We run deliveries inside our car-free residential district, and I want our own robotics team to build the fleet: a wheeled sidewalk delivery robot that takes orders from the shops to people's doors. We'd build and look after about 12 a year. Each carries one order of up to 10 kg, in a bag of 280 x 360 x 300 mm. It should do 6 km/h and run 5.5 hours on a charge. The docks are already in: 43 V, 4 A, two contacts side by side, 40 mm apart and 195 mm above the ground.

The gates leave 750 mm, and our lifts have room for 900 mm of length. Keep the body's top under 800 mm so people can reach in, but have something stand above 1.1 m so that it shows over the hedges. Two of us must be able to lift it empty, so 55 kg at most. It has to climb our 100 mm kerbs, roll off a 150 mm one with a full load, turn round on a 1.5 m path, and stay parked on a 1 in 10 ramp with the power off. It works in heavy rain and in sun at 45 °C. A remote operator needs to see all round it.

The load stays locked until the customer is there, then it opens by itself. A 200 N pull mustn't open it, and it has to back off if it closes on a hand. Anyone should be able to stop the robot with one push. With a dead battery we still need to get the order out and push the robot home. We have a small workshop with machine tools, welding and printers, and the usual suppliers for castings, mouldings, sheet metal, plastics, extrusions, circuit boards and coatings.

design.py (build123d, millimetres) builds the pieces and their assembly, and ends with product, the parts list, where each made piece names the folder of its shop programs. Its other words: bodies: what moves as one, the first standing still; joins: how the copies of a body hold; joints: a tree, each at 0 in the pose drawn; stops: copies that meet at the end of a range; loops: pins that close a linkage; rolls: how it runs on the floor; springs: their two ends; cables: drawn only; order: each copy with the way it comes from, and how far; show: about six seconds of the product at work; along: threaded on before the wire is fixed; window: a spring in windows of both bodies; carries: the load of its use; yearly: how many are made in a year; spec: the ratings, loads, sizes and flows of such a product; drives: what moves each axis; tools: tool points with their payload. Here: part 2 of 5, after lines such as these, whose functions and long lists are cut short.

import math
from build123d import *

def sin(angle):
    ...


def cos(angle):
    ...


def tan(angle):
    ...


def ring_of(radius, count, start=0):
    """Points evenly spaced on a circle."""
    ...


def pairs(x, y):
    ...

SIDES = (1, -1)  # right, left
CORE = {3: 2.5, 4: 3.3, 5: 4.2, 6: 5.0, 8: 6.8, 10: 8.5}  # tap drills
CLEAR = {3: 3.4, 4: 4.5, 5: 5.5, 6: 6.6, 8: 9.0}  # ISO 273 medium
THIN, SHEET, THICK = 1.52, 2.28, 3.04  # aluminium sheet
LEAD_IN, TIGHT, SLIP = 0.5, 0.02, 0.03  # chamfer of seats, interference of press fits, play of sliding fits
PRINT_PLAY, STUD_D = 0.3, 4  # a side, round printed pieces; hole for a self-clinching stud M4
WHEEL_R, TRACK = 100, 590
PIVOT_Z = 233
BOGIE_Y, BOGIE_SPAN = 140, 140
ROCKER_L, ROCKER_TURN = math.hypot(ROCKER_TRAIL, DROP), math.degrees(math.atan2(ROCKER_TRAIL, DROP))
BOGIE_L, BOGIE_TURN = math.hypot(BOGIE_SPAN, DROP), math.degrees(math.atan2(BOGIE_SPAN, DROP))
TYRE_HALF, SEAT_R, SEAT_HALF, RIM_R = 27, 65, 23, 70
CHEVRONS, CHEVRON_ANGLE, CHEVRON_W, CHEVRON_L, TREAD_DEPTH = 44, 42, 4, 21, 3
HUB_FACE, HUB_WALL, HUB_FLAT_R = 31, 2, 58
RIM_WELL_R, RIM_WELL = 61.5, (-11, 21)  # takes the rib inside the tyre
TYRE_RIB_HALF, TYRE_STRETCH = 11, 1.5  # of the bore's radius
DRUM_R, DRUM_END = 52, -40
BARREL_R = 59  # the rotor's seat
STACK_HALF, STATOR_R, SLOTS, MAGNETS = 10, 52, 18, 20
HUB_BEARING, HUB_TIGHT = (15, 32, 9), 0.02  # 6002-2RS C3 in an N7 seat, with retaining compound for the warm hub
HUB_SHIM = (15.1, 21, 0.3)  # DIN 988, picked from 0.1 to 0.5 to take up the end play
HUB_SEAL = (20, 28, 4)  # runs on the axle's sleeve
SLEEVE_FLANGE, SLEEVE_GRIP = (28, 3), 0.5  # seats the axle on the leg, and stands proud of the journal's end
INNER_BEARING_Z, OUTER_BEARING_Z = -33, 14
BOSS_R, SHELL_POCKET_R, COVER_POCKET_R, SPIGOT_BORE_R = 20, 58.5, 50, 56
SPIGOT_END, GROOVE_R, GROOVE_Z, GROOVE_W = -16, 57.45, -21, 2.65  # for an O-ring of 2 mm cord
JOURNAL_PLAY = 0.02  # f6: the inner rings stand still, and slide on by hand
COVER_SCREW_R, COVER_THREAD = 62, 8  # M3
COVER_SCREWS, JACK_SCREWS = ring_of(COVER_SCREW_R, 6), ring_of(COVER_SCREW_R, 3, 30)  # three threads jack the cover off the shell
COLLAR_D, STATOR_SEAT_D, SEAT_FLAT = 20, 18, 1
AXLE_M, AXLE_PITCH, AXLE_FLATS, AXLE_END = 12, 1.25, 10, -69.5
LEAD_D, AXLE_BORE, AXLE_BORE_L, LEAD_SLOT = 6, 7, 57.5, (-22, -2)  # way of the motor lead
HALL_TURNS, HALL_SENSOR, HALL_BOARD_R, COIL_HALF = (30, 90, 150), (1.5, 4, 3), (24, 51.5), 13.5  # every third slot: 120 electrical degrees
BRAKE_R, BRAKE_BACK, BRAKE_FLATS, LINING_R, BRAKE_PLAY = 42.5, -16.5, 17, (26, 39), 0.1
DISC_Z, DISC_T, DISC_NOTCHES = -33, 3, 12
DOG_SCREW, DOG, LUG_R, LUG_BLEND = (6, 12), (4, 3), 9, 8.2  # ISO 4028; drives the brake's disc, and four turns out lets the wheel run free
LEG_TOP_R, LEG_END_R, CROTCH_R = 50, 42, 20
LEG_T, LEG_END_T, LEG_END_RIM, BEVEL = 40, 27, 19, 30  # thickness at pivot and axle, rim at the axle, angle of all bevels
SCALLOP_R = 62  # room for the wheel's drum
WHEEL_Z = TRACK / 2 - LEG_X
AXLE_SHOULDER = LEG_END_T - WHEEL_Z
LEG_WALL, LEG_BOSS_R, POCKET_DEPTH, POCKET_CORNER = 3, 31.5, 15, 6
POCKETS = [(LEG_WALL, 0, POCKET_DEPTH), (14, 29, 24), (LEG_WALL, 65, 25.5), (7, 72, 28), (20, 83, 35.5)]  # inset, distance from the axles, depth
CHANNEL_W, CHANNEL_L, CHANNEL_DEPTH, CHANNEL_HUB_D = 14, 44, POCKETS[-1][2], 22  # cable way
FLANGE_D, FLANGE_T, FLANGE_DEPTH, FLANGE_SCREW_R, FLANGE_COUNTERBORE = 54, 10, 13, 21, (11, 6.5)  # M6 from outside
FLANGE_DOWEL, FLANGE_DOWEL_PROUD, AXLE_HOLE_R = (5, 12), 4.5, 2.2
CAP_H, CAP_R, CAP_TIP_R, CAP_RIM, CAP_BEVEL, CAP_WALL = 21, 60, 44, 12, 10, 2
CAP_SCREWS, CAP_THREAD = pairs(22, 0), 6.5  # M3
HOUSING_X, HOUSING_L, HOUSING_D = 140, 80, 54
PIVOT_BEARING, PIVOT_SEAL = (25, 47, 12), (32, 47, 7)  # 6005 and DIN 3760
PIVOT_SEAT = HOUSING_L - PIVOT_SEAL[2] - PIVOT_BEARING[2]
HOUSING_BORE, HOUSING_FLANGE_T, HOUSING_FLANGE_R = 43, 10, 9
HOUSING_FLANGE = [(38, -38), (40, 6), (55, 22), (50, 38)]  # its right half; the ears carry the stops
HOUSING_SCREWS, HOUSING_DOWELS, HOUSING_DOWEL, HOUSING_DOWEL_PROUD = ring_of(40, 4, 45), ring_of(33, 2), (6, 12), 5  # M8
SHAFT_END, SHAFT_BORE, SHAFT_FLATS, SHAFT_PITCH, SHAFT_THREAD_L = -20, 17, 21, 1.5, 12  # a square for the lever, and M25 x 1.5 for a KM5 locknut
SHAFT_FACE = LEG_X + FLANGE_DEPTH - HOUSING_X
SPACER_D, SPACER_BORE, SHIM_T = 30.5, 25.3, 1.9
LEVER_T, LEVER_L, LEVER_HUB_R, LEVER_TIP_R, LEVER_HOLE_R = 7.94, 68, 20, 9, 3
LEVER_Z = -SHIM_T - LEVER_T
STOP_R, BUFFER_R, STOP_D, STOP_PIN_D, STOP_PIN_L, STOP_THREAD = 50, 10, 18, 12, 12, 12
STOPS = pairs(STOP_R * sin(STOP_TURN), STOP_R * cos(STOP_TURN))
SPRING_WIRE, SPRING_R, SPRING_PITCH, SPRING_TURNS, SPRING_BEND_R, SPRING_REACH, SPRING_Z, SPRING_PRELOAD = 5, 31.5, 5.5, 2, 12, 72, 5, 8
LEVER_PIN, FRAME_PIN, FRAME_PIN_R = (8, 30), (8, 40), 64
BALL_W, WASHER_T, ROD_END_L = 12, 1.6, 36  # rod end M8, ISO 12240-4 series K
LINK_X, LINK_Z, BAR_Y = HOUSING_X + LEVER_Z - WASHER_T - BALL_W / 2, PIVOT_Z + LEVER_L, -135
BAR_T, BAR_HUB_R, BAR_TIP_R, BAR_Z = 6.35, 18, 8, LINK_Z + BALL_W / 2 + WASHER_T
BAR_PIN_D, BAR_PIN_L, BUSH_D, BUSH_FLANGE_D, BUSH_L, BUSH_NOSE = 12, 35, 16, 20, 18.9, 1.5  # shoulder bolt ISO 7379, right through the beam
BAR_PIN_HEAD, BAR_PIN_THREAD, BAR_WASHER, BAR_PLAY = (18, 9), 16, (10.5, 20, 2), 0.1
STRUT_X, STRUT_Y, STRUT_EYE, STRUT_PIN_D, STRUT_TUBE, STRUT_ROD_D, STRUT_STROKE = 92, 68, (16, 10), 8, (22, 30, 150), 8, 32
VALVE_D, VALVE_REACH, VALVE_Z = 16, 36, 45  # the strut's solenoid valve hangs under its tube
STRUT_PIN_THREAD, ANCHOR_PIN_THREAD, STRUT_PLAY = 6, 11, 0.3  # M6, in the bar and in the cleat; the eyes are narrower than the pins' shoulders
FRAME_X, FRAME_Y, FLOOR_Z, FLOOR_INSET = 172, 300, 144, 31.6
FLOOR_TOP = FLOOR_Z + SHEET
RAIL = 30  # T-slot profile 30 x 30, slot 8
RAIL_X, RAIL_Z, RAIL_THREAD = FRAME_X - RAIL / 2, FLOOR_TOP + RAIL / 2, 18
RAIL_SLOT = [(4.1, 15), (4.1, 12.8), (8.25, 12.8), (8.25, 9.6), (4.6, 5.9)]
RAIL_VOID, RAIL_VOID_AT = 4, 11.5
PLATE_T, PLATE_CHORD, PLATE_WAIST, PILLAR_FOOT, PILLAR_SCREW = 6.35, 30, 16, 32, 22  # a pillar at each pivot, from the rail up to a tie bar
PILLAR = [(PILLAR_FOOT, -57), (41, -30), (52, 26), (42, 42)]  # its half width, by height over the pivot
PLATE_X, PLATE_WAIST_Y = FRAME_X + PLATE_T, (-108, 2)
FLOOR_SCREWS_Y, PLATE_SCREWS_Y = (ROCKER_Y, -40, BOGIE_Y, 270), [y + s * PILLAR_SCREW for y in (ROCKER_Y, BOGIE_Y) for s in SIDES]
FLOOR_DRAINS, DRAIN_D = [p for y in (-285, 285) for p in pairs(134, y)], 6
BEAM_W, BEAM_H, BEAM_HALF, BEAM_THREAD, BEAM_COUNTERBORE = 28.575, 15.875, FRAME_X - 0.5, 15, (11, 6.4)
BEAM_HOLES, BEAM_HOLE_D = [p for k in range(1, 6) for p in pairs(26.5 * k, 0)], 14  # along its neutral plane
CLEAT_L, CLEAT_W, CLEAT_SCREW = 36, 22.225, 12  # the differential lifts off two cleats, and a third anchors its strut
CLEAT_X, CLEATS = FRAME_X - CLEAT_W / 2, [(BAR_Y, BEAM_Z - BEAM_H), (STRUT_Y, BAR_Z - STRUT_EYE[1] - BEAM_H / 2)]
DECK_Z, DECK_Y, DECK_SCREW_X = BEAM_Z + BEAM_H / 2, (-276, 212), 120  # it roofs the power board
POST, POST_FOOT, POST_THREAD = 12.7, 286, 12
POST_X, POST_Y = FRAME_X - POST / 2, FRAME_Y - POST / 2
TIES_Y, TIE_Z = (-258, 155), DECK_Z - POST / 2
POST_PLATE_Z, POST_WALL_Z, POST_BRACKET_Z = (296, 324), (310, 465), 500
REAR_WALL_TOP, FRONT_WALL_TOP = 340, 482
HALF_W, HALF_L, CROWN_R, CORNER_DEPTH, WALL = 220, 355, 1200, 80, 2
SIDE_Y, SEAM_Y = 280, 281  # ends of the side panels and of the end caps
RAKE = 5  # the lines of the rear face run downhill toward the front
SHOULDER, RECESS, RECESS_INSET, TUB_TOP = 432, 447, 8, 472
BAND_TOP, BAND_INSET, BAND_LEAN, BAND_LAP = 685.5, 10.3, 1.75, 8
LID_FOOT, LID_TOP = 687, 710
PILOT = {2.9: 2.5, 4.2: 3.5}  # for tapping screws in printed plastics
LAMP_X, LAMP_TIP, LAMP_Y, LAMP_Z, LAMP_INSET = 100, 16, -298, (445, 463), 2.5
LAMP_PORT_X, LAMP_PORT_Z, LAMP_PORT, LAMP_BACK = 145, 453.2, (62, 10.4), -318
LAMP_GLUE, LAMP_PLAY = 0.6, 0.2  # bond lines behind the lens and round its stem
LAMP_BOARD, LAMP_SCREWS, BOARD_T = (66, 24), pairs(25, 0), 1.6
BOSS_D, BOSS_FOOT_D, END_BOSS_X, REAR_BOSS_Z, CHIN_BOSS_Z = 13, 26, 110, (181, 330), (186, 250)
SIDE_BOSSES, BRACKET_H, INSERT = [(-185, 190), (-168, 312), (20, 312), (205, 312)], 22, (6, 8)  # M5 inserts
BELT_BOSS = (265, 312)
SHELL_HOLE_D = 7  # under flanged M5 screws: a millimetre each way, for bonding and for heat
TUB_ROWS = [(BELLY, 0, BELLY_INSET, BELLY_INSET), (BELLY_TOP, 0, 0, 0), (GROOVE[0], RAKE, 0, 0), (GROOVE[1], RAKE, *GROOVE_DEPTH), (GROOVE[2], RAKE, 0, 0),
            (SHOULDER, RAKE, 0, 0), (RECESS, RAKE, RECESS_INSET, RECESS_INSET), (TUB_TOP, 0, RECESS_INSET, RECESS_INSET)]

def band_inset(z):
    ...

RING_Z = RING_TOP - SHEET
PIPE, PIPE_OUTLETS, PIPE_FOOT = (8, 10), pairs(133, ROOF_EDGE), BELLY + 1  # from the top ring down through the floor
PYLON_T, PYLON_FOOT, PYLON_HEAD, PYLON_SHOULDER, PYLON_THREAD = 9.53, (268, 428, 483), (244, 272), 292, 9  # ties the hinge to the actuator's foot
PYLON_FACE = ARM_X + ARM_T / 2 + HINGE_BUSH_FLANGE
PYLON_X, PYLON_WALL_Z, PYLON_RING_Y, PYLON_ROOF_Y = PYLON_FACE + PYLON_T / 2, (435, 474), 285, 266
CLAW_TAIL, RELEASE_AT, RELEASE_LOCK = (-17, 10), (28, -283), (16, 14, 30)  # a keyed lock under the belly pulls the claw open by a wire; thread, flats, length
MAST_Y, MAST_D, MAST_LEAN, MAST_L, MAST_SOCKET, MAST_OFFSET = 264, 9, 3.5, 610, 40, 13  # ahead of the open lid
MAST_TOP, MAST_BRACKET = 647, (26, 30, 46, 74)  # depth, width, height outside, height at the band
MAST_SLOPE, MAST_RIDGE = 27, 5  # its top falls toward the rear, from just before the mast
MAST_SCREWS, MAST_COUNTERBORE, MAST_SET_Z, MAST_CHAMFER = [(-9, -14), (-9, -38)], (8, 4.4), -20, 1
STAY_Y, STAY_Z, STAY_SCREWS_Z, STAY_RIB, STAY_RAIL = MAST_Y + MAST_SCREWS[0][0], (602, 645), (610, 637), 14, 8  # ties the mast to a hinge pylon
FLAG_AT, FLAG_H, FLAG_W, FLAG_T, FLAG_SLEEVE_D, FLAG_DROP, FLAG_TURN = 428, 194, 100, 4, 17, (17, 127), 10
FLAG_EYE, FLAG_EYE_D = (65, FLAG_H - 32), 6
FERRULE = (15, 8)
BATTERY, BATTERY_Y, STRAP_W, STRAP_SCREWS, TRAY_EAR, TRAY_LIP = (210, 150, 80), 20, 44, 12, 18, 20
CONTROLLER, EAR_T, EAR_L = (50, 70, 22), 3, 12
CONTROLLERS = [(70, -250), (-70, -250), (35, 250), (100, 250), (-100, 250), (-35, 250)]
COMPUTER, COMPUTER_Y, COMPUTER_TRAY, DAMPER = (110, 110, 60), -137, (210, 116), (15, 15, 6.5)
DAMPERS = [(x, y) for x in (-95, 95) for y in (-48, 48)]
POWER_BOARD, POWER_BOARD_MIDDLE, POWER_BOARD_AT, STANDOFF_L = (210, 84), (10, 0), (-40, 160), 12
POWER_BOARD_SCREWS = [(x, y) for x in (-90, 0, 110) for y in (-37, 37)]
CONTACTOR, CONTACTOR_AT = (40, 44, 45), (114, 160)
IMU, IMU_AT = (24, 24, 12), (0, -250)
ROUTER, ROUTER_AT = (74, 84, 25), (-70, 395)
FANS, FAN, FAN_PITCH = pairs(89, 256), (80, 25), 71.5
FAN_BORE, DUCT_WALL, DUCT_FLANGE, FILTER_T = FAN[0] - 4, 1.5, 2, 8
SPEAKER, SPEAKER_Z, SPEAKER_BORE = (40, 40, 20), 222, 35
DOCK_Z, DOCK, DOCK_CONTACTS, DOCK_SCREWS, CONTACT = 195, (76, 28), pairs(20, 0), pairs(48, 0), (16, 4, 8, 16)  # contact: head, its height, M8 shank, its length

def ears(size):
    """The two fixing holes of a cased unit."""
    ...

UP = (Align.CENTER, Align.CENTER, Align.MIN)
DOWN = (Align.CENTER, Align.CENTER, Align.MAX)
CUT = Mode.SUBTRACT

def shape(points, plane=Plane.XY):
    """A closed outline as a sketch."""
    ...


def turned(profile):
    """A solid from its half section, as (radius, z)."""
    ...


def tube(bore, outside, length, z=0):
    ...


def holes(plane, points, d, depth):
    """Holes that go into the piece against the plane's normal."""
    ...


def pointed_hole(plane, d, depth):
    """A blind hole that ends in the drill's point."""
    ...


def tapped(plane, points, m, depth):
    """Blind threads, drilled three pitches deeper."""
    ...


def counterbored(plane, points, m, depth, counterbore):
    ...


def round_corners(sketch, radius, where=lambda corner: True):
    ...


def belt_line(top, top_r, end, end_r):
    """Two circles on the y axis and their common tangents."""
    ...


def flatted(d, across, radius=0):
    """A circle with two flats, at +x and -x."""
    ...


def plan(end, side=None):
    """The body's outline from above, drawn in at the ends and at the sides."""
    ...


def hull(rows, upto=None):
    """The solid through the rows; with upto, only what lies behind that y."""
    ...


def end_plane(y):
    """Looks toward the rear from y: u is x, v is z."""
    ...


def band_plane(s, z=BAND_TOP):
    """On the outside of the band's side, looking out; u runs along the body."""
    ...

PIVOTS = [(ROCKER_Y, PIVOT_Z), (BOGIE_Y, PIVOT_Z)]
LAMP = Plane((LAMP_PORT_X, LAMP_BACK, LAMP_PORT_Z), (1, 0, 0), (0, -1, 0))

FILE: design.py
def make_right_lens():
    """Lies in the recess and wraps the corner; its stem passes through the tub and carries the LED board."""
    with BuildPart() as part:
        add(hull([(z, RAKE, LAMP_INSET, LAMP_INSET) for z in LAMP_Z], LAMP_Y))
        tip = [(LAMP_X, LAMP_Z[1] + 1), (LAMP_X, LAMP_Z[1] - 4), (LAMP_X + LAMP_TIP, LAMP_Z[0] - 1), (LAMP_X + LAMP_TIP, SHOULDER), (HALF_W, SHOULDER), (HALF_W, LAMP_Z[1] + 1)]
        extrude(shape(tip, end_plane(-HALF_L)), CORNER_DEPTH, dir=(0, 1, 0), mode=Mode.INTERSECT)
        add(hull([(z + LAMP_GLUE / 2, rake, end - LAMP_GLUE, side - LAMP_GLUE) for z, rake, end, side in TUB_ROWS[-3:]], -SEAM_Y), mode=CUT)
        with BuildPart():  # stem
            with BuildSketch(LAMP):
                SlotOverall(*(size - 2 * LAMP_PLAY for size in LAMP_PORT))
            extrude(amount=CORNER_DEPTH)
            extrude(plan(RECESS_INSET - 2), LID_TOP, dir=(0, 0, 1), mode=Mode.INTERSECT)
        with BuildSketch(LAMP):  # room for the LEDs
            RectangleRounded(41, 6.6, 1)
        extrude(amount=6, mode=CUT)
        holes(LAMP.reverse(), LAMP_SCREWS, PILOT[2.9], 9.5)
    return part.part


def make_left_lens():
    return mirror(make_right_lens(), Plane.YZ)


def make_lamp_board():
    with BuildPart() as part:
        with BuildSketch():
            RectangleRounded(*LAMP_BOARD, 2)
        extrude(amount=BOARD_T)
        holes(Plane.XY.offset(BOARD_T), LAMP_SCREWS, 3.2, BOARD_T)
    return part.part


# ================================================================ mast and flag
MAST_FOOT = band_plane(1, MAST_TOP).shift_origin((HALF_W - band_inset(MAST_TOP), MAST_Y, MAST_TOP))
MAST_AXIS = Plane((0, 0, MAST_OFFSET), (1, 0, 0), (0, cos(MAST_LEAN - BAND_LEAN), -sin(MAST_LEAN - BAND_LEAN)))  # in the bracket
MAST_BEVEL = Plane((MAST_RIDGE, 0, MAST_BRACKET[0] / 2), (0, 0, 1), (-sin(MAST_SLOPE), cos(MAST_SLOPE), 0))


def mast_bracket_outline():
    """As (up, out), from the top of its back."""
    depth, _, outer, inner = MAST_BRACKET
    with BuildSketch() as sketch:
        Polygon((0, 0), (0, depth), (-outer, depth), (-inner, 1.5), (-inner, 0), align=None)
        round_corners(sketch, 10, lambda v: v.Y > depth - 1 and v.X < -1)
        round_corners(sketch, 4, lambda v: v.Y > depth - 1 and v.X > -1)
    return sketch.sketch


def make_mast_bracket():
    with BuildPart() as part:
        extrude(Plane.YZ * mast_bracket_outline(), MAST_BRACKET[1] / 2, both=True)
        chamfer([edge for edge in part.edges() if abs(edge.center().X) > MAST_BRACKET[1] / 2 - 0.1 and edge.center().Z > 1.6], MAST_CHAMFER)
        split(bisect_by=MAST_BEVEL, keep=Keep.BOTTOM)
        pointed_hole(MAST_AXIS.offset(1), MAST_D + 0.1, MAST_SOCKET + 1)
        counterbored(Plane.XY.offset(MAST_BRACKET[0]), MAST_SCREWS, 4, MAST_BRACKET[0], MAST_COUNTERBORE)
        holes(Plane.XY.offset(MAST_BRACKET[0]), [(0, MAST_SET_Z)], 4, MAST_BRACKET[0] - MAST_OFFSET)
    return part.part


STAY_FOOT = PYLON_FACE + PYLON_T
STAY = end_plane(STAY_Y + PYLON_T / 2)


def stay_ends():
    """The edges that take screws, as (plane, points) in the stay: against the pylon and against the band."""
    return [(Plane((STAY_FOOT, 0, PYLON_T / 2), (0, 1, 0), (-1, 0, 0)), [(z, 0) for z in STAY_SCREWS_Z]), (Plane(STAY.location.inverse() * MAST_FOOT.offset(-WALL).location), MAST_SCREWS)]


def make_mast_stay():
    """u is the body's x, v its z."""
    band = [(HALF_W - band_inset(z) - WALL / cos(BAND_LEAN), z) for z in STAY_Z]
    with BuildPart() as part:
        with BuildSketch() as sketch:
            Polygon(*band, *((STAY_FOOT, z) for z in STAY_Z[::-1]), align=None)
            round_corners(sketch, 1)
            with Locations(((STAY_FOOT + band[1][0]) / 2, sum(STAY_Z) / 2)):
                RectangleRounded(band[1][0] - STAY_FOOT - 2 * STAY_RIB, STAY_Z[1] - STAY_Z[0] - 2 * STAY_RAIL, 8, mode=CUT)
        extrude(amount=PYLON_T)
        for plane, points in stay_ends():
            tapped(plane, points, 4, PYLON_THREAD)
    return part.part


def make_mast():
    with BuildPart() as part:
        Cylinder(MAST_D / 2, MAST_L, align=UP)
    return part.part


FLAG_SOCKET = MAST_L - MAST_SOCKET - FLAG_AT


def make_flag():
    with BuildPart() as part:
        Cylinder(FLAG_SLEEVE_D / 2, FLAG_H, align=UP)
        fillet(part.edges().sort_by(Axis.Z)[-1], 5)
        with BuildSketch(Plane.XZ) as blade:
            Polygon((0, 2), (FLAG_SLEEVE_D / 2, 2), (FLAG_W, FLAG_H - FLAG_DROP[1]), (FLAG_W, FLAG_H - FLAG_DROP[0]), (0, FLAG_H - 3), align=None)
            round_corners(blade, 8, lambda v: v.X > FLAG_W - 1)
            with Locations(FLAG_EYE):
                Circle(FLAG_EYE_D / 2, mode=CUT)
        extrude(amount=FLAG_T / 2, both=True)
        holes(Plane.XY.reverse(), [(0, 0)], MAST_D + 2 * PRINT_PLAY, FLAG_SOCKET)
    return part.part


FERRULE_PROFILE = [((MAST_D + 0.1) / 2, 0), (FERRULE[0] / 2 - 1, 0), (FERRULE[0] / 2, 1), (FERRULE[0] / 2, FERRULE[1]), ((MAST_D + 0.1) / 2, FERRULE[1])]


def make_ferrule():
    return turned(FERRULE_PROFILE)


# ================================================================ hub motor
WELL_PROFILE = [(SEAT_R, RIM_WELL[0]), (RIM_WELL_R, RIM_WELL[0]), (RIM_WELL_R, RIM_WELL[1]), (SEAT_R, RIM_WELL[1])]


def make_tyre():
    """Solid, with a round crown and staggered chevrons; its bore is under size, and is stretched over the seat."""
    shoulder, bore, rib = (WHEEL_R - 8, 20), SEAT_R - TYRE_STRETCH, RIM_WELL_R - TYRE_STRETCH
    with BuildPart() as part:
        with BuildSketch(Plane.XZ):
            with BuildLine():
                ThreePointArc((shoulder[0], -shoulder[1]), (WHEEL_R, 0), shoulder)
                for s in SIDES:
                    Polyline((shoulder[0], s * shoulder[1]), (shoulder[0] - 1.5, s * shoulder[1]), (shoulder[0] - 1.5, s * (shoulder[1] + 2)))
                    ThreePointArc((shoulder[0] - 1.5, s * (shoulder[1] + 2)), (WHEEL_R - 21, s * TYRE_HALF), (RIM_R + 0.5, s * (TYRE_HALF - 1.5)))
                    Polyline((RIM_R + 0.5, s * (TYRE_HALF - 1.5)), (RIM_R + 0.5, s * SEAT_HALF), (bore, s * SEAT_HALF), (bore, s * TYRE_RIB_HALF), (rib, s * TYRE_RIB_HALF))
                Line((rib, -TYRE_RIB_HALF), (rib, TYRE_RIB_HALF))
            make_face()
        revolve(axis=Axis.Z)
        for s in SIDES:
            groove = Plane((WHEEL_R - 2 - TREAD_DEPTH, 0, s * 10.5), (0, 1, 0), (cos(22), 0, s * sin(22)))
            with BuildSketch(*(Plane(Rot(0, 0, (k + (s > 0) / 2) * 360 / CHEVRONS) * groove.location) for k in range(CHEVRONS))):
                Polygon((-CHEVRON_L / 2, -0.8), (CHEVRON_L / 2, -CHEVRON_W / 2), (CHEVRON_L / 2, CHEVRON_W / 2), (-CHEVRON_L / 2, 0.8), align=None, rotation=s * CHEVRON_ANGLE)
        extrude(amount=3 * TREAD_DEPTH, mode=CUT)
    return part.part


HUB_SEAT_R, OUTER_SEAT_END, INNER_SEAT_END = (HUB_BEARING[1] - HUB_TIGHT) / 2, OUTER_BEARING_Z + HUB_BEARING[2], INNER_BEARING_Z + HUB_BEARING[2]
SHELL_FLOOR, COVER_FLOOR = HUB_FACE - HUB_WALL, DRUM_END + HUB_WALL
SHELL_OUTSIDE = [(SEAT_R - LEAD_IN, -SEAT_HALF), (SEAT_R, LEAD_IN - SEAT_HALF), (SEAT_R, SEAT_HALF), (RIM_R, SEAT_HALF), (RIM_R, TYRE_HALF), (RIM_R - 2, TYRE_HALF + 2), (HUB_FLAT_R, HUB_FACE)]
SHELL_INSIDE = [(BARREL_R + 0.4, -SEAT_HALF), (BARREL_R, 1 - SEAT_HALF), (BARREL_R, STACK_HALF), (SHELL_POCKET_R, STACK_HALF), (SHELL_POCKET_R, OUTER_BEARING_Z), (HUB_SEAT_R + LEAD_IN, OUTER_BEARING_Z),
                (HUB_SEAT_R, OUTER_BEARING_Z + LEAD_IN), (HUB_SEAT_R, OUTER_SEAT_END), (12.5, OUTER_SEAT_END), (12.5, OUTER_SEAT_END + 2)]


def make_hub_shell():
    with BuildPart() as part:
        add(turned([*SHELL_OUTSIDE, (0, HUB_FACE), (0, SHELL_INSIDE[-1][1]), *SHELL_INSIDE[::-1]]))
        add(turned(WELL_PROFILE), mode=CUT)
        add(tube(2 * BOSS_R, 2 * SHELL_POCKET_R, SHELL_FLOOR - OUTER_BEARING_Z, OUTER_BEARING_Z), mode=CUT)
        tapped(Plane.XY.offset(-SEAT_HALF).reverse(), COVER_SCREWS, 3, COVER_THREAD)
    return part.part


SEAL_Z, SPIGOT_R = INNER_BEARING_Z - HUB_SEAL[2] - 0.5, BARREL_R - SLIP
COVER_OUTSIDE = [(DRUM_R - 2, DRUM_END), (DRUM_R, DRUM_END + 2), (DRUM_R, -TYRE_HALF), (RIM_R - 1, -TYRE_HALF), (RIM_R, 1 - TYRE_HALF)]
COVER_SPIGOT = [(SPIGOT_R - LEAD_IN, SPIGOT_END), (SPIGOT_R, SPIGOT_END - LEAD_IN), (SPIGOT_R, -SEAT_HALF), (RIM_R, -SEAT_HALF)]
COVER_INSIDE = [(SPIGOT_BORE_R, SPIGOT_END), (SPIGOT_BORE_R, INNER_SEAT_END), (HUB_SEAT_R + LEAD_IN, INNER_SEAT_END), (HUB_SEAT_R, INNER_SEAT_END - LEAD_IN), (HUB_SEAT_R, INNER_BEARING_Z),
                (HUB_SEAL[1] / 2, INNER_BEARING_Z), (HUB_SEAL[1] / 2, SEAL_Z), (HUB_SEAL[0] / 2 + 1, SEAL_Z), (HUB_SEAL[0] / 2 + 1, DRUM_END)]
DOG_SEAT = Plane((0, DRUM_R, DISC_Z), (1, 0, 0), (0, 1, 0))


def cover_hollow():
    """Round the bearing's boss, with a lug for the dog screw."""
    with BuildSketch(Plane.XY.offset(COVER_FLOOR)) as sketch:
        Circle(COVER_POCKET_R)
        with Locations((0, BRAKE_R + 0.7 + LUG_R)):
            Circle(LUG_R, mode=CUT)
        round_corners(sketch, LUG_BLEND, lambda v: sharp(sketch, v))
        Circle(BOSS_R, mode=CUT)
    return sketch.sketch


def make_hub_cover():
    with BuildPart() as part:
        add(turned([*COVER_OUTSIDE, *COVER_SPIGOT[::-1], *COVER_INSIDE]))
        extrude(cover_hollow(), INNER_SEAT_END - COVER_FLOOR, dir=(0, 0, 1), mode=CUT)
        holes(DOG_SEAT, [(0, 0)], *DOG_SCREW)
        add(tube(2 * GROOVE_R, 2 * BARREL_R, GROOVE_W, GROOVE_Z), mode=CUT)
        holes(Plane.XY.offset(-SEAT_HALF), COVER_SCREWS, CLEAR[3], TYRE_HALF - SEAT_HALF)
        holes(Plane.XY.offset(-SEAT_HALF), JACK_SCREWS, 3, TYRE_HALF - SEAT_HALF)
    return part.part


JOURNAL_R, JOURNAL_END = (HUB_BEARING[0] - JOURNAL_PLAY) / 2, AXLE_SHOULDER + SLEEVE_GRIP
AXLE_INBOARD = [(AXLE_M / 2 - 1, AXLE_END), (AXLE_M / 2, AXLE_END + 1), (AXLE_M / 2, JOURNAL_END), (JOURNAL_R - 0.3, JOURNAL_END), (JOURNAL_R, JOURNAL_END + 0.8), (JOURNAL_R, INNER_SEAT_END), (COLLAR_D / 2, INNER_SEAT_END)]
SHIM_SEAT = OUTER_BEARING_Z - HUB_SHIM[2]
AXLE_OUTBOARD = [(JOURNAL_R - LEAD_IN, OUTER_SEAT_END), (JOURNAL_R, OUTER_SEAT_END - LEAD_IN), (JOURNAL_R, SHIM_SEAT), (STATOR_SEAT_D / 2, SHIM_SEAT), (STATOR_SEAT_D / 2, 0), (COLLAR_D / 2, 0)]
AXLE_THREAD_END = POCKET_DEPTH + 3 - WHEEL_Z


def make_axle():
    with BuildPart() as part:
        add(turned([(0, AXLE_END), *AXLE_INBOARD, *AXLE_OUTBOARD[::-1], (0, OUTER_SEAT_END)]))
        pointed_hole(Plane.XY.offset(AXLE_END).reverse(), AXLE_BORE, AXLE_BORE_L)
        with Locations(*((s * (AXLE_FLATS / 2 + 2), 0, AXLE_END) for s in SIDES)):  # against turning in the leg
            Box(4, AXLE_M, JOURNAL_END - AXLE_END, align=UP, mode=CUT)
        with Locations(*((s * (BRAKE_FLATS / 2 + 2), 0, INNER_SEAT_END) for s in SIDES)):  # the brake's hub lies between their ends and the bearing
            Box(4, COLLAR_D, BRAKE_BACK - INNER_SEAT_END, align=UP, mode=CUT)
        with Locations((0, STATOR_SEAT_D / 2 - SEAT_FLAT + 2)):  # flat for the stator
            Box(STATOR_SEAT_D, 4, OUTER_BEARING_Z, align=UP, mode=CUT)
        with BuildSketch(Plane.XZ.offset(AXLE_BORE / 2 - 1)), Locations((0, sum(LEAD_SLOT) / 2)):
            SlotOverall(LEAD_SLOT[1] - LEAD_SLOT[0], AXLE_BORE, rotation=90)
        extrude(amount=-COLLAR_D, mode=CUT)
    return part.part


SLEEVE_BORE, SLEEVE_R, SLEEVE_NECK = HUB_BEARING[0] + SLIP, HUB_SEAL[0] / 2, AXLE_SHOULDER + SLEEVE_FLANGE[1]
SLEEVE_PROFILE = [(SLEEVE_R - 0.3, INNER_BEARING_Z), (SLEEVE_R, INNER_BEARING_Z - 0.8), (SLEEVE_R, SLEEVE_NECK), (SLEEVE_FLANGE[0] / 2, SLEEVE_NECK), (SLEEVE_FLANGE[0] / 2, AXLE_SHOULDER)]


def make_axle_sleeve():
    """The axle nut clamps leg, sleeve and inner ring against the axle's collar."""
    return turned([(SLEEVE_BORE / 2, INNER_BEARING_Z), *SLEEVE_PROFILE, (SLEEVE_BORE / 2, AXLE_SHOULDER)])


def d_bore(d):
    with BuildSketch() as sketch:
        Circle(d / 2)
        with Locations((0, d - SEAT_FLAT)):
            Rectangle(d, d, mode=CUT)
    return sketch.sketch


WEB_HOLES = ring_of(26, 6)
HALL_SEATS = [Rot(0, 0, turn) * Pos(STATOR_R - 0.2 - HALL_SENSOR[0] / 2, 0, -COIL_HALF) for turn in HALL_TURNS]
HALL_REACH = COIL_HALF - STACK_HALF + HALL_SENSOR[2] + 2


def make_stator():
    with BuildPart() as part:
        add(turned([(0, 0), (15, 0), (15, 2), (33, 2), (33, -STACK_HALF), (37, -STACK_HALF), (37, STACK_HALF), (33, STACK_HALF), (33, 6), (15, 6), (15, OUTER_BEARING_Z - 1), (0, OUTER_BEARING_Z - 1)]))
        with PolarLocations(42.5, SLOTS):  # coils
            Box(12, 11.5, 2 * COIL_HALF)
        holes(Plane.XY.offset(6), WEB_HOLES, 8, 4)
        with BuildSketch():  # pole shoes
            Circle(STATOR_R)
            Circle(STATOR_R - 4, mode=CUT)
            with PolarLocations(STATOR_R - 2, SLOTS, 180 / SLOTS):
                Rectangle(8, 2.5, mode=CUT)
        extrude(amount=STACK_HALF, both=True)
        with Locations(*HALL_SEATS):
            Box(HALL_SENSOR[0] + 0.6, HALL_SENSOR[1] + 0.4, HALL_REACH + 0.5, align=UP, mode=CUT)
        extrude(d_bore(STATOR_SEAT_D + 0.04), OUTER_BEARING_Z, both=True, mode=CUT)
    return part.part


def make_rotor():
    with BuildPart() as part:
        with BuildSketch():
            Circle(BARREL_R - 0.02)
            Circle(STATOR_R + 0.6, mode=CUT)
            with PolarLocations(STATOR_R, MAGNETS):  # gaps between the magnets
                Rectangle(7.6, 2, mode=CUT)
        extrude(amount=STACK_HALF, both=True)
    return part.part


def make_hall_board():
    """Lies on the coils; its three sensors stand in the slots, at the air gap."""
    inner, outer = HALL_BOARD_R
    with BuildPart() as part:
        with BuildSketch(Plane.XY.offset(-COIL_HALF)):
            Circle(outer + 0.3)
            Circle(inner, mode=CUT)
            Polygon((0, 0), *pairs(6 * outer * cos(HALL_TURNS[0] - 6), 6 * outer * sin(HALL_TURNS[0] - 6))[::-1], align=None, mode=Mode.INTERSECT)
        extrude(amount=-BOARD_T)
        with Locations(*HALL_SEATS):
            Box(*HALL_SENSOR[:2], HALL_REACH, align=UP)
        with Locations((0, 28, -COIL_HALF)):  # terminals of the motor lead
            Box(16, 6, 11, align=UP)
    return part.part


def make_encoder_head():
    with BuildPart() as part:
        with Locations((0, 24, 6)):
            Box(12, 9, 7, align=UP)
    return part.part


def make_encoder_ring():
    return tube(2 * BOSS_R + 0.1, 2 * BOSS_R + 12, 4, OUTER_BEARING_Z)

def make_brake_body():
    """Coil, springs, armature and counter-plate in one piece: the spring force closes inside it, and its maker sets the air gap."""
    (bore, rim), hub, side = LINING_R, INNER_SEAT_END + BRAKE_PLAY, DISC_T / 2 + BRAKE_PLAY
    with BuildPart() as part:
        add(turned([(0, hub), (12, hub), (12, hub + 2), (BOSS_R + 2, hub + 2), (BOSS_R + 2, DISC_Z - 4), (rim, DISC_Z - 4), (rim, DISC_Z - side), (bore - BRAKE_PLAY, DISC_Z - side),
                    (bore - BRAKE_PLAY, DISC_Z + side), (rim, DISC_Z + side), (rim, DISC_Z + 4), (BRAKE_R, DISC_Z + 4), (BRAKE_R, BRAKE_BACK), (0, BRAKE_BACK)]))
        extrude(flatted(COLLAR_D + 0.04, BRAKE_FLATS + 0.04), -DRUM_END, both=True, mode=CUT)
    return part.part


def make_brake_disc():
    with BuildPart() as part:
        add(tube(2 * LINING_R[0], 2 * BRAKE_R, DISC_T, DISC_Z - DISC_T / 2))
        with Locations((0, 0, DISC_Z)), PolarLocations(DRUM_R, DISC_NOTCHES):
            Box(2 * DOG_SCREW[1], DOG[0] + BRAKE_PLAY, DISC_T, mode=CUT)
    return part.part


def make_dog_screw():
    (d, length), (tip, reach) = DOG_SCREW, DOG
    with BuildPart() as part:
        add(turned([(0, -length), (tip / 2, -length), (tip / 2, reach - length), (d / 2, reach - length), (d / 2, 0), (0, 0)]))
        add(socket(0, d / 2, 0.55 * d), mode=CUT)
    return part.part


# ================================================================ legs
ROCKER = (ROCKER_L, (0,), 0)  # length and directions of the arms, and where the shaft's dowel stands from straight up
BOGIE = (BOGIE_L, (-BOGIE_TURN, BOGIE_TURN), 45)
FLANGE_SCREWS, FLANGE_DOWELS = ring_of(FLANGE_SCREW_R, 4, 45), [(0, FLANGE_SCREW_R)]


def arm_outline(length, inset=0):
    return belt_line(0, LEG_TOP_R - inset, -length, LEG_END_R - inset)


def leg_outline(length, turns, inset=0):
    with BuildSketch() as sketch:
        for turn in turns:
            add(arm_outline(length, inset), rotation=turn)
        if len(turns) > 1:
            round_corners(sketch, CROTCH_R + inset, lambda v: abs(v.X) < 0.1 and v.Y < 0)
    return sketch.sketch


def sharp(sketch, corner):
    """Whether two edges of the sketch meet at an angle there."""
    ways = [edge.tangent_at(end) for edge in sketch.edges() for end in (0, 1) if (edge @ end - corner.center()).length < 1e-4]
    return ways[0].cross(ways[-1]).length > 0.01


def leg_pocket(length, turns, inset, keep):
    """One step of the hollow inside a leg, between the pivot's boss and the axles."""
    with BuildSketch() as sketch:
        add(leg_outline(length, turns, inset))
        Circle(LEG_BOSS_R, mode=CUT)
        if keep:
            for turn in turns:
                add(belt_line(-length, keep, -2 * length, 2 * keep), rotation=turn, mode=CUT)
            round_corners(sketch, POCKET_CORNER, lambda v: sharp(sketch, v))
    return sketch.sketch


def cable_way(turns):
    with BuildSketch() as sketch:
        Circle(CHANNEL_HUB_D / 2)
        for turn in turns:
            add(belt_line(0, CHANNEL_W / 2, -CHANNEL_L, CHANNEL_W / 2), rotation=turn)
    return sketch.sketch


def axle_hole():
    return flatted(AXLE_M + 0.3, AXLE_FLATS + 0.1, AXLE_HOLE_R)


def flange_seat(clock):
    return Plane(Rot(0, 0, clock) * Pos(0, 0, FLANGE_DEPTH) * Rot(0, 180, 0))


def leg(length, turns, clock):
    def bevelled(rim, top):
        return [Pos(0, 0, z) * leg_outline(length, turns, (z - rim) / tan(BEVEL)) for z in (rim, top)]

    axles = [Rot(0, 0, turn) * Pos(0, -length) for turn in turns]
    with BuildPart() as part:
        extrude(leg_outline(length, turns), LEG_END_T, dir=(0, 0, 1))
        loft(bevelled(LEG_END_T, LEG_T), ruled=True)
        with Locations(*axles), Locations((0, 0, LEG_END_RIM)):
            Cone(*(SCALLOP_R + (z - LEG_END_T) / tan(BEVEL) for z in (LEG_END_RIM, LEG_T + 1)), LEG_T + 1 - LEG_END_RIM, align=UP, mode=CUT)
        loft(bevelled(LEG_END_RIM, LEG_END_T), ruled=True)
        # the inner side
        holes(Plane.XY.reverse(), [(0, 0)], FLANGE_D, FLANGE_DEPTH)
        chamfer(part.edges().filter_by(GeomType.CIRCLE).filter_by(lambda e: abs(e.radius - FLANGE_D / 2) < 0.01).sort_by(Axis.Z)[0], LEAD_IN)
        for inset, keep, depth in POCKETS:
            extrude(leg_pocket(length, turns, inset, keep), depth, dir=(0, 0, 1), mode=CUT)
        extrude(cable_way(turns), CHANNEL_DEPTH, dir=(0, 0, 1), mode=CUT)
        for axle in axles:
            extrude(axle * axle_hole(), LEG_T, dir=(0, 0, 1), mode=CUT)
            tapped(Plane(axle * Pos(0, 0, POCKET_DEPTH) * Rot(0, 180, 0)), CAP_SCREWS, 3, CAP_THREAD)
        holes(flange_seat(clock), FLANGE_DOWELS, FLANGE_DOWEL[0] - TIGHT, FLANGE_DOWEL[1] - 3)
        counterbored(Plane(Rot(0, 0, clock) * Pos(0, 0, LEG_T)), FLANGE_SCREWS, 6, LEG_T, FLANGE_COUNTERBORE)
    return part.part


def make_rocker():
    return leg(*ROCKER)


def make_bogie():
    return leg(*BOGIE)


def leg_cover(length):
    """A cap over the axle nut and the bend of the lead, with a tail that closes the arm's pocket; origin on the axle."""
    def cap(wall):
        with BuildPart() as solid:
            for z, inset in ((-wall, wall), (wall / 3 - CAP_RIM, wall), (wall - CAP_H, CAP_BEVEL + wall / 2)):
                with BuildSketch(Plane.XY.offset(z)), Locations((0, length)):
                    add(arm_outline(length, inset))
            loft(ruled=True)
            Cone(CAP_TIP_R - 1.3 * wall, CAP_R - 1.3 * wall, CAP_H, align=DOWN, mode=Mode.INTERSECT)
        return solid.part

    with BuildPart() as part:
        add(cap(0))
        add(cap(CAP_WALL), mode=CUT)
        with BuildSketch(), Locations((0, length)):
            add(arm_outline(length, LEG_WALL + 0.4))
            Polygon((0, -1), *pairs(2 * length * tan(BOGIE_TURN), -1 - 2 * length), align=None, mode=Mode.INTERSECT)
            Circle(LEG_BOSS_R + 0.4, mode=CUT)
        extrude(amount=CAP_WALL)
        extrude(belt_line(20, 30, 0, 31), CAP_WALL, both=True, mode=CUT)
        with Locations(*((x, y, CAP_WALL - CAP_H) for x, y in CAP_SCREWS)):
            Cylinder(5, CAP_H - CAP_WALL + POCKET_DEPTH, align=UP)
        holes(Plane.XY.offset(POCKET_DEPTH - 3), CAP_SCREWS, 6.6, CAP_H + POCKET_DEPTH)
        holes(Plane.XY.offset(POCKET_DEPTH), CAP_SCREWS, CLEAR[3], 3)
    return part.part


def make_rocker_cover():
    return leg_cover(ROCKER_L)


def make_bogie_cover():
    return leg_cover(BOGIE_L)


# ================================================================ pivot cartridge and differential
HOUSING_FACE = FRAME_X - HOUSING_X  # bears on the side plate
HOUSING_BACK = HOUSING_FACE - HOUSING_FLANGE_T
PIVOT_SEAT_R = (PIVOT_BEARING[1] - TIGHT) / 2
HOUSING_OUTBOARD = [(HOUSING_D / 2 - 1, HOUSING_L), (HOUSING_D / 2, HOUSING_L - 1), (HOUSING_D / 2, HOUSING_FACE)]
HOUSING_INBOARD = [(HOUSING_D / 2 - 1, 0), (HOUSING_D / 2, 1), (HOUSING_D / 2, HOUSING_BACK)]
HOUSING_OUTER_SEAT = [(PIVOT_SEAT_R + LEAD_IN, HOUSING_L), (PIVOT_SEAT_R, HOUSING_L - LEAD_IN), (PIVOT_SEAT_R, PIVOT_SEAT), (HOUSING_BORE / 2, PIVOT_SEAT)]
HOUSING_INNER_SEAT = [(PIVOT_SEAT_R + LEAD_IN, 0), (PIVOT_SEAT_R, LEAD_IN), (PIVOT_SEAT_R, PIVOT_BEARING[2]), (HOUSING_BORE / 2, PIVOT_BEARING[2])]


def housing_flange():
    with BuildSketch(Plane.XY.offset(HOUSING_BACK)) as sketch:
        Polygon(*HOUSING_FLANGE, *((-x, y) for x, y in HOUSING_FLANGE[::-1]), align=None)
        fillet(sketch.vertices(), HOUSING_FLANGE_R)
    return sketch.sketch


def make_pivot_housing():
    with BuildPart() as part:
        add(turned([*HOUSING_INBOARD, *HOUSING_OUTBOARD[::-1], *HOUSING_OUTER_SEAT, *HOUSING_INNER_SEAT[::-1]]))
        extrude(housing_flange(), HOUSING_FLANGE_T, dir=(0, 0, 1))
        holes(Plane.XY.offset(HOUSING_FACE), [(0, 0)], HOUSING_BORE, HOUSING_FLANGE_T)
        holes(Plane.XY.offset(HOUSING_FACE), STOPS, CLEAR[6], HOUSING_FLANGE_T)
        holes(Plane.XY.offset(HOUSING_FACE), HOUSING_SCREWS, 8, HOUSING_FLANGE_T)
        holes(Plane.XY.offset(HOUSING_FACE), HOUSING_DOWELS, HOUSING_DOWEL[0] - TIGHT, HOUSING_FLANGE_T)
    return part.part


SHAFT_R, SHAFT_SHOULDER, PILOT_R = PIVOT_BEARING[0] / 2, PIVOT_SEAT + PIVOT_BEARING[2], FLANGE_D / 2 - 0.05
SHAFT_OUTSIDE = [(SHAFT_R - 1.2, SHAFT_END), (SHAFT_R, SHAFT_END + 1.2), (SHAFT_R, SHAFT_SHOULDER), (PIVOT_SEAL[0] / 2 - LEAD_IN, SHAFT_SHOULDER), (PIVOT_SEAL[0] / 2, SHAFT_SHOULDER + 1.2),
                 (PIVOT_SEAL[0] / 2, SHAFT_FACE - FLANGE_T), (PILOT_R, SHAFT_FACE - FLANGE_T), (PILOT_R, SHAFT_FACE - LEAD_IN), (PILOT_R - LEAD_IN, SHAFT_FACE)]
SHAFT_FLATS_END = -1


def make_pivot_shaft():
    with BuildPart() as part:
        add(turned([(SHAFT_BORE / 2, SHAFT_END), *SHAFT_OUTSIDE, (SHAFT_BORE / 2 + 1, SHAFT_FACE), (SHAFT_BORE / 2, SHAFT_FACE - 1)]))
        with Locations((0, 0, SHAFT_END)), PolarLocations(SHAFT_FLATS / 2 + 2, 4):
            Box(4, 2 * SHAFT_R, SHAFT_FLATS_END - SHAFT_END, align=UP, mode=CUT)
        holes(Plane.XY.offset(SHAFT_FACE), FLANGE_SCREWS, 6, FLANGE_T)
        holes(Plane.XY.offset(SHAFT_FACE), FLANGE_DOWELS, FLANGE_DOWEL[0] + SLIP, FLANGE_T)
    return part.part


SPACER_L = PIVOT_SEAT - PIVOT_BEARING[2]


def make_pivot_spacer():
    return tube(SPACER_BORE, SPACER_D, SPACER_L)


def make_pivot_shim():
    return tube(SPACER_BORE, SPACER_D, SHIM_T)


CRANK, STOP_LEVER = (LEVER_L, -ROCKER_TURN), (STOP_R, BOGIE[2])


def lever_outline(length):
    with BuildSketch() as sketch:
        Circle(LEVER_HUB_R)
        add(belt_line(length, LEVER_TIP_R, 0, LEVER_TIP_R))
        round_corners(sketch, 12, lambda v: 0 < v.Y < LEVER_HUB_R)
    return sketch.sketch


def lever_hole(turn):
    """Fits the shaft's square, which stands at that angle when the lever is upright."""
    with BuildSketch() as sketch:
        RectangleRounded(SHAFT_FLATS + 2 * SLIP, SHAFT_FLATS + 2 * SLIP, LEVER_HOLE_R, rotation=turn)
    return sketch.sketch


def lever(length, turn):
    with BuildPart() as part:
        extrude(lever_outline(length), LEVER_T, dir=(0, 0, 1))
        extrude(lever_hole(turn), LEVER_T, dir=(0, 0, 1), mode=CUT)
    return part.part


def make_crank():
    with BuildPart() as part:
        add(lever(*CRANK))
        holes(Plane.XY.offset(LEVER_T), [(0, LEVER_L)], 8, LEVER_T)
    return part.part


def make_stop_lever():
    with BuildPart() as part:
        add(lever(*STOP_LEVER))
        holes(Plane.XY.offset(LEVER_T), [(0, STOP_R)], LEVER_PIN[0] - TIGHT, LEVER_T)
    return part.part


SPRING_LEG_X = (LEVER_PIN[0] + SPRING_WIRE) / 2
SPRING_ROOT = math.degrees(math.asin((SPRING_BEND_R - SPRING_LEG_X) / (SPRING_R + SPRING_BEND_R)))  # where the coil begins and ends, from straight up
SPRING_WRAP, SPRING_KNEE = 360 * SPRING_TURNS - 2 * SPRING_ROOT, (SPRING_R + SPRING_BEND_R) * cos(SPRING_ROOT)
SPRING_H = SPRING_PITCH * SPRING_WRAP / 360
SPRING_TIPS = [(SPRING_LEG_X, SPRING_REACH, 0), (-SPRING_LEG_X, SPRING_REACH, SPRING_H)]


def make_bogie_spring():
    with BuildPart() as part:
        add(tube(2 * SPRING_R - SPRING_WIRE - 0.1, 2 * SPRING_R + SPRING_WIRE + 0.1, SPRING_H + SPRING_WIRE + 0.1, -SPRING_WIRE / 2 - 0.05))
        for (x, y, z), s in zip(SPRING_TIPS, SIDES):
            with BuildLine() as path:
                Line((x, y, z), (x, SPRING_KNEE, z))
                TangentArc((x, SPRING_KNEE, z), (-s * SPRING_R * sin(SPRING_ROOT), SPRING_R * cos(SPRING_ROOT), z), tangent=(0, -1, 0))
            with BuildSketch(end_plane(y)), Locations((x, z)):
                Circle(SPRING_WIRE / 2)
            sweep(path=path.line)
    return part.part


STOP_L = HOUSING_BACK - LEVER_Z + 1
STOP_PROFILE = [(STOP_PIN_D / 2 - LEAD_IN, 0), (STOP_PIN_D / 2, LEAD_IN), (STOP_PIN_D / 2, STOP_PIN_L), (STOP_D / 2, STOP_PIN_L), (STOP_D / 2, STOP_L)]


def make_stop_post():
    with BuildPart() as part:
        add(turned([(0, 0), *STOP_PROFILE, (0, STOP_L)]))
        tapped(Plane.XY.offset(STOP_L), [(0, 0)], 6, STOP_THREAD)
    return part.part


def make_differential_bar():
    with BuildPart() as part:
        with BuildSketch():
            for s in SIDES:
                add(belt_line(0, BAR_HUB_R, -LINK_X, BAR_TIP_R), rotation=s * 90)
        extrude(amount=BAR_T)
        holes(Plane.XY.offset(BAR_T), [(0, 0)], BUSH_D, BAR_T)
        holes(Plane.XY.offset(BAR_T), pairs(LINK_X, 0), 8, BAR_T)
        holes(Plane.XY.offset(BAR_T), [(STRUT_X, 0)], 6, BAR_T)
    return part.part


BUSH_BORE = BAR_PIN_D + SLIP
BUSH_PROFILE = [(BUSH_D / 2 - 0.4, 0), (BUSH_D / 2 + 0.02, 0.6), (BUSH_D / 2 + 0.02, BAR_T + BUSH_NOSE), (BUSH_FLANGE_D / 2, BAR_T + BUSH_NOSE), (BUSH_FLANGE_D / 2, BUSH_L)]


def make_bar_bush():
    return turned([(BUSH_BORE / 2, 0), *BUSH_PROFILE, (BUSH_BORE / 2, BUSH_L)])


STRUT_REACH = (STRUT_X - CLEAT_X, BAR_Y - STRUT_Y, 0)
STRUT_L = math.hypot(*STRUT_REACH)


def strut_eye(z):
    d, width = STRUT_EYE
    with Locations((0, 0, z)):
        Cylinder(d / 2, width - STRUT_PLAY, rotation=(0, 90, 0))
        Cylinder(STRUT_PIN_D / 2 + SLIP, width, rotation=(0, 90, 0), mode=CUT)


def make_strut():
    """z runs from the frame's pin toward the bar's."""
    d, start, end = STRUT_TUBE
    with BuildPart() as part:
        add(turned([(0, 0), (STRUT_ROD_D / 2, 0), (STRUT_ROD_D / 2, start - 2), (d / 2, start), (d / 2, end), (0, end)]))
        strut_eye(0)
        with Locations(Plane.YZ), Locations((0, VALVE_Z)):
            Cylinder(VALVE_D / 2, VALVE_REACH, align=DOWN)
        holes(Plane.XY.offset(end), [(0, 0)], STRUT_ROD_D + 0.1, 2 * STRUT_STROKE + 30)
    return part.part


def make_strut_rod():
    start = STRUT_TUBE[2] - STRUT_STROKE - 28
    with BuildPart() as part:
        with Locations((0, 0, start)):
            Cylinder(STRUT_ROD_D / 2, STRUT_L - start, align=UP)
        strut_eye(STRUT_L)
    return part.part


def make_rod_end():
    with BuildPart() as part:
        Cylinder(12, 9)
        add(Rot(0, 90, 0) * turned([(0, 9), (4.5, 9), (4.5, 13), (6.25, 17), (6.25, ROD_END_L - 5), (7, ROD_END_L - 5), (7, ROD_END_L), (0, ROD_END_L)]))
        Sphere(8, mode=CUT)
        holes(Plane.YZ.offset(ROD_END_L), [(0, 0)], 8, 17)
    return part.part


def make_rod_end_ball():
    with BuildPart() as part:
        Sphere(7.95)
        Box(20, 20, BALL_W, mode=Mode.INTERSECT)
        Cylinder(4.02, BALL_W, mode=CUT)
    return part.part


# ================================================================ frame
def shifted(points, origin):
    return [(x + origin[0], y + origin[1]) for x, y in points]


def flat_piece(outline, thickness, drilling):
    """A flat piece from its outline and a table of through holes, as (diameter, points)."""
    with BuildPart() as part:
        extrude(outline, thickness, dir=(0, 0, 1))
        for d, points in drilling:
            holes(Plane.XY.offset(thickness), points, d, thickness)
    return part.part


STRAP_HOLES = [(x, s * (BATTERY[1] / 2 + TRAY_EAR - 6)) for s in SIDES for x in (-STRAP_SCREWS, STRAP_SCREWS)]
FLOOR_SCREWS = [(s * RAIL_X, y) for s in SIDES for y in FLOOR_SCREWS_Y]
UNIT_STUDS = [p for size, at in (*((CONTROLLER, at) for at in CONTROLLERS), (CONTACTOR, CONTACTOR_AT), (IMU, IMU_AT)) for p in shifted(ears(size), at)]
STRAP_STUDS, DAMPER_STUDS = shifted(STRAP_HOLES, (0, BATTERY_Y)), shifted(DAMPERS, (0, COMPUTER_Y))
FLOOR_STUDS = [*UNIT_STUDS, *STRAP_STUDS, *DAMPER_STUDS]
STANDOFFS, STANDOFF_D = shifted(POWER_BOARD_SCREWS, POWER_BOARD_AT), 4.2


def make_floor():
    with BuildSketch() as sketch:
        add(plan(FLOOR_INSET))
        with Locations(RELEASE_AT):
            add(flatted(RELEASE_LOCK[0] + 0.3, RELEASE_LOCK[1] + 0.3, 1), mode=CUT)
    return flat_piece(sketch.sketch, SHEET, [(CLEAR[6], FLOOR_SCREWS), (DRAIN_D, FLOOR_DRAINS), (PIPE[1] + 0.5, PIPE_OUTLETS), (STUD_D, FLOOR_STUDS), (STANDOFF_D - TIGHT, STANDOFFS)])


def rail_outline():
    side = [(RAIL / 2 - 1, RAIL / 2), *RAIL_SLOT, *((-u, v) for u, v in RAIL_SLOT[::-1]), (1 - RAIL / 2, RAIL / 2)]
    return [(u * cos(turn) - v * sin(turn), u * sin(turn) + v * cos(turn)) for turn in (0, 90, 180, 270) for u, v in side]


def make_rail():
    with BuildPart() as part:
        extrude(shape(rail_outline()), FRAME_Y, both=True)
        Cylinder(CORE[8] / 2, 2 * FRAME_Y, mode=CUT)
        with GridLocations(2 * RAIL_VOID_AT, 2 * RAIL_VOID_AT, 2, 2):
            Box(RAIL_VOID, RAIL_VOID, 2 * FRAME_Y, mode=CUT)
        for end in (Plane.XY, Plane.XY.reverse()):
            holes(end.offset(FRAME_Y), [(0, 0)], 8, RAIL_THREAD)
    return part.part


def make_slot_nut():
    with BuildPart() as part:
        extrude(shape([(-3.9, -0.5), (3.9, -0.5), (3.9, -2.2), (7.5, -2.2), (7.5, -4.4), (4.5, -7.5), (-4.5, -7.5), (-7.5, -4.4), (-7.5, -2.2), (-3.9, -2.2)], Plane.XZ), 10, both=True)
        holes(Plane.XY, [(0, 0)], 6, 8)
    return part.part


def round_pivots(points):
    return [p for pivot in PIVOTS for p in shifted(points, pivot)]


PLATE_RAIL_SCREWS = [(y, RAIL_Z) for y in PLATE_SCREWS_Y]
PLATE_POST_SCREWS = [(s * POST_Y, z) for s in SIDES for z in POST_PLATE_Z]
PLATE_CLEAT_SCREWS = [p for cleat in CLEATS for p in shifted(pairs(CLEAT_SCREW, 0), cleat)]
PLATE_TIE_SCREWS, PLATE_SPRING_PIN = [(y, TIE_Z) for y in TIES_Y], (BOGIE_Y, PIVOT_Z + FRAME_PIN_R)


def windowed(half, foot, top, windows):
    with BuildSketch() as sketch:
        with Locations((0, (foot + top) / 2)):
            RectangleRounded(2 * half, top - foot, 3)
        for u, v, length, height in windows:
            with Locations((u, v)):
                RectangleRounded(length, height, min(20, height / 2 - 1, length / 2 - 1), mode=CUT)
    return sketch.sketch


def make_side_plate():
    """A top chord on two pillars, which carry the wheels' overhang to the floor and the tie bars; u is the body's y, v its z."""
    chord, (rear, front) = DECK_Z - PLATE_CHORD, PLATE_WAIST_Y
    half = [(PILLAR_FOOT, FLOOR_TOP - PIVOT_Z), *PILLAR, (PILLAR_FOOT, chord + 1 - PIVOT_Z)]
    with BuildSketch() as sketch:
        Polygon(*pairs(FRAME_Y, chord), *pairs(FRAME_Y, DECK_Z)[::-1], align=None)
        Polygon((rear, chord), (front, chord), (front - 20, DECK_Z - PLATE_WAIST), (rear + 20, DECK_Z - PLATE_WAIST), align=None, mode=CUT)
        with Locations(*PIVOTS):
            Polygon(*half, *((-u, v) for u, v in half[::-1]), align=None)
        with Locations(*pairs(POST_Y - 1, POST_FOOT + 2)):
            Rectangle(POST + 2, PLATE_CHORD, align=(Align.CENTER, Align.MIN))
        with Locations((STRUT_Y, CLEATS[1][1] - BEAM_H / 2)):
            Rectangle(CLEAT_L + 6, PLATE_CHORD, align=(Align.CENTER, Align.MIN))
        with Locations((SIDE_BOSSES[0][0] + BOSS_D / 2 + 2, SIDE_BOSSES[0][1])):
            Rectangle(2 * PILLAR_FOOT, BOSS_D + 4, align=(Align.MAX, Align.CENTER))
        round_corners(sketch, 3, lambda v: FLOOR_TOP + 1 < v.Y < DECK_Z - 1)
    return flat_piece(sketch.sketch, PLATE_T,
                      [(HOUSING_D + 0.8, PIVOTS), (CLEAR[8], round_pivots(HOUSING_SCREWS)), (HOUSING_DOWEL[0] + SLIP, round_pivots(HOUSING_DOWELS)), (FRAME_PIN[0] - TIGHT, [PLATE_SPRING_PIN]),
                       (CLEAR[6], [*round_pivots(STOPS), *PLATE_RAIL_SCREWS, *PLATE_TIE_SCREWS]), (CLEAR[5], [*PLATE_POST_SCREWS, *PLATE_CLEAT_SCREWS]), (SHELL_HOLE_D, [*SIDE_BOSSES, BELT_BOSS])])


def make_cross_beam():
    with BuildPart() as part:
        Box(2 * BEAM_HALF, BEAM_W, BEAM_H)
        counterbored(Plane.XY.offset(BEAM_H / 2), pairs(CLEAT_X, 0), 6, BEAM_H, BEAM_COUNTERBORE)
        holes(Plane.XY.offset(BEAM_H / 2), pairs(DECK_SCREW_X, 0), 4, BEAM_H)
        holes(Plane.XY.offset(BEAM_H / 2), [(0, 0)], BAR_PIN_D, BEAM_H)
        holes(Plane.XY.offset(BEAM_H / 2), BEAM_HOLES, BEAM_HOLE_D, BEAM_H)
    return part.part


def make_cleat():
    with BuildPart() as part:
        Box(CLEAT_W, CLEAT_L, BEAM_H)
        tapped(Plane.YZ.offset(CLEAT_W / 2), pairs(CLEAT_SCREW, 0), 5, BEAM_THREAD)
        holes(Plane.XY.offset(BEAM_H / 2), [(0, 0)], 6, BEAM_H)
    return part.part


def make_tie_bar():
    with BuildPart() as part:
        Box(2 * FRAME_X, POST, POST)
        for end in (Plane.YZ, Plane.YZ.reverse()):
            tapped(end.offset(FRAME_X), [(0, 0)], 6, BEAM_THREAD)
        holes(Plane.XY.offset(POST / 2), pairs(DECK_SCREW_X, 0), 4, POST)
    return part.part


def make_post():
    with BuildPart() as part:
        with Locations((0, 0, POST_FOOT)):
            Box(POST, POST, RING_Z - POST_FOOT, align=UP)
        holes(Plane.YZ.offset(POST / 2), [(0, z) for z in POST_PLATE_Z], 5, POST)
        holes(Plane.YZ.offset(POST / 2), [(0, POST_BRACKET_Z)], SHELL_HOLE_D, POST)
        holes(Plane.XZ.offset(POST / 2), [(0, z) for z in POST_WALL_Z], 5, POST)
        tapped(Plane.XY.offset(RING_Z), [(0, 0)], 6, POST_THREAD)
    return part.part


REAR_BOSSES, CHIN_BOSSES = ([p for z in heights for p in pairs(END_BOSS_X, z)] for heights in (REAR_BOSS_Z, CHIN_BOSS_Z))
REAR_WALL_SCREWS, FRONT_WALL_SCREWS = ([p for z in heights for p in pairs(POST_X, z)] for heights in (POST_WALL_Z[:1], POST_WALL_Z))
FAN_HOLES = [(x - math.copysign(FAN_PITCH / 2, x) * s, z + s * FAN_PITCH / 2) for x, z in FANS for s in SIDES]  # two of each fan's four, clear of the cranks
SPEAKER_STUDS, ROUTER_STUDS, DOCK_STUDS = shifted(ears(SPEAKER), (0, SPEAKER_Z)), shifted(ears(ROUTER), ROUTER_AT), shifted(DOCK_SCREWS, (0, DOCK_Z))
PYLON_WALL_SCREWS = [p for z in PYLON_WALL_Z for p in pairs(PYLON_X, z)]


def make_rear_bulkhead():
    """u is the body's x, v its z."""
    return flat_piece(windowed(FRAME_X, FLOOR_TOP, REAR_WALL_TOP, [(0, 300, 70, 50), *((x, 180, 50, 44) for x in (-62, 62))]), SHEET,
                      [(FAN_BORE, FANS), (CLEAR[8], pairs(RAIL_X, RAIL_Z)), (CLEAR[5], REAR_WALL_SCREWS), (SHELL_HOLE_D, REAR_BOSSES), (CLEAR[4], FAN_HOLES), (STUD_D, SPEAKER_STUDS)])


def make_front_bulkhead():
    """Closed behind the chin's vents, as a baffle against spray."""
    return flat_piece(windowed(FRAME_X, FLOOR_TOP, FRONT_WALL_TOP, [(0, 300, 196, 60), (0, DOCK_Z, 62, 18), (40, 404, 120, 120), *((s * 133, 347, 40, 140) for s in SIDES)]), SHEET,
                      [(CLEAR[8], pairs(RAIL_X, RAIL_Z)), (CLEAR[5], FRONT_WALL_SCREWS), (SHELL_HOLE_D, CHIN_BOSSES), (CLEAR[4], PYLON_WALL_SCREWS), (STUD_D, [*ROUTER_STUDS, *DOCK_STUDS])])


DECK_SCREWS, BAR_PIN_PORT = [p for y in (BAR_Y, *TIES_Y) for p in pairs(DECK_SCREW_X, y)], (BAR_PIN_HEAD[0] + 2, [(0, BAR_Y)])
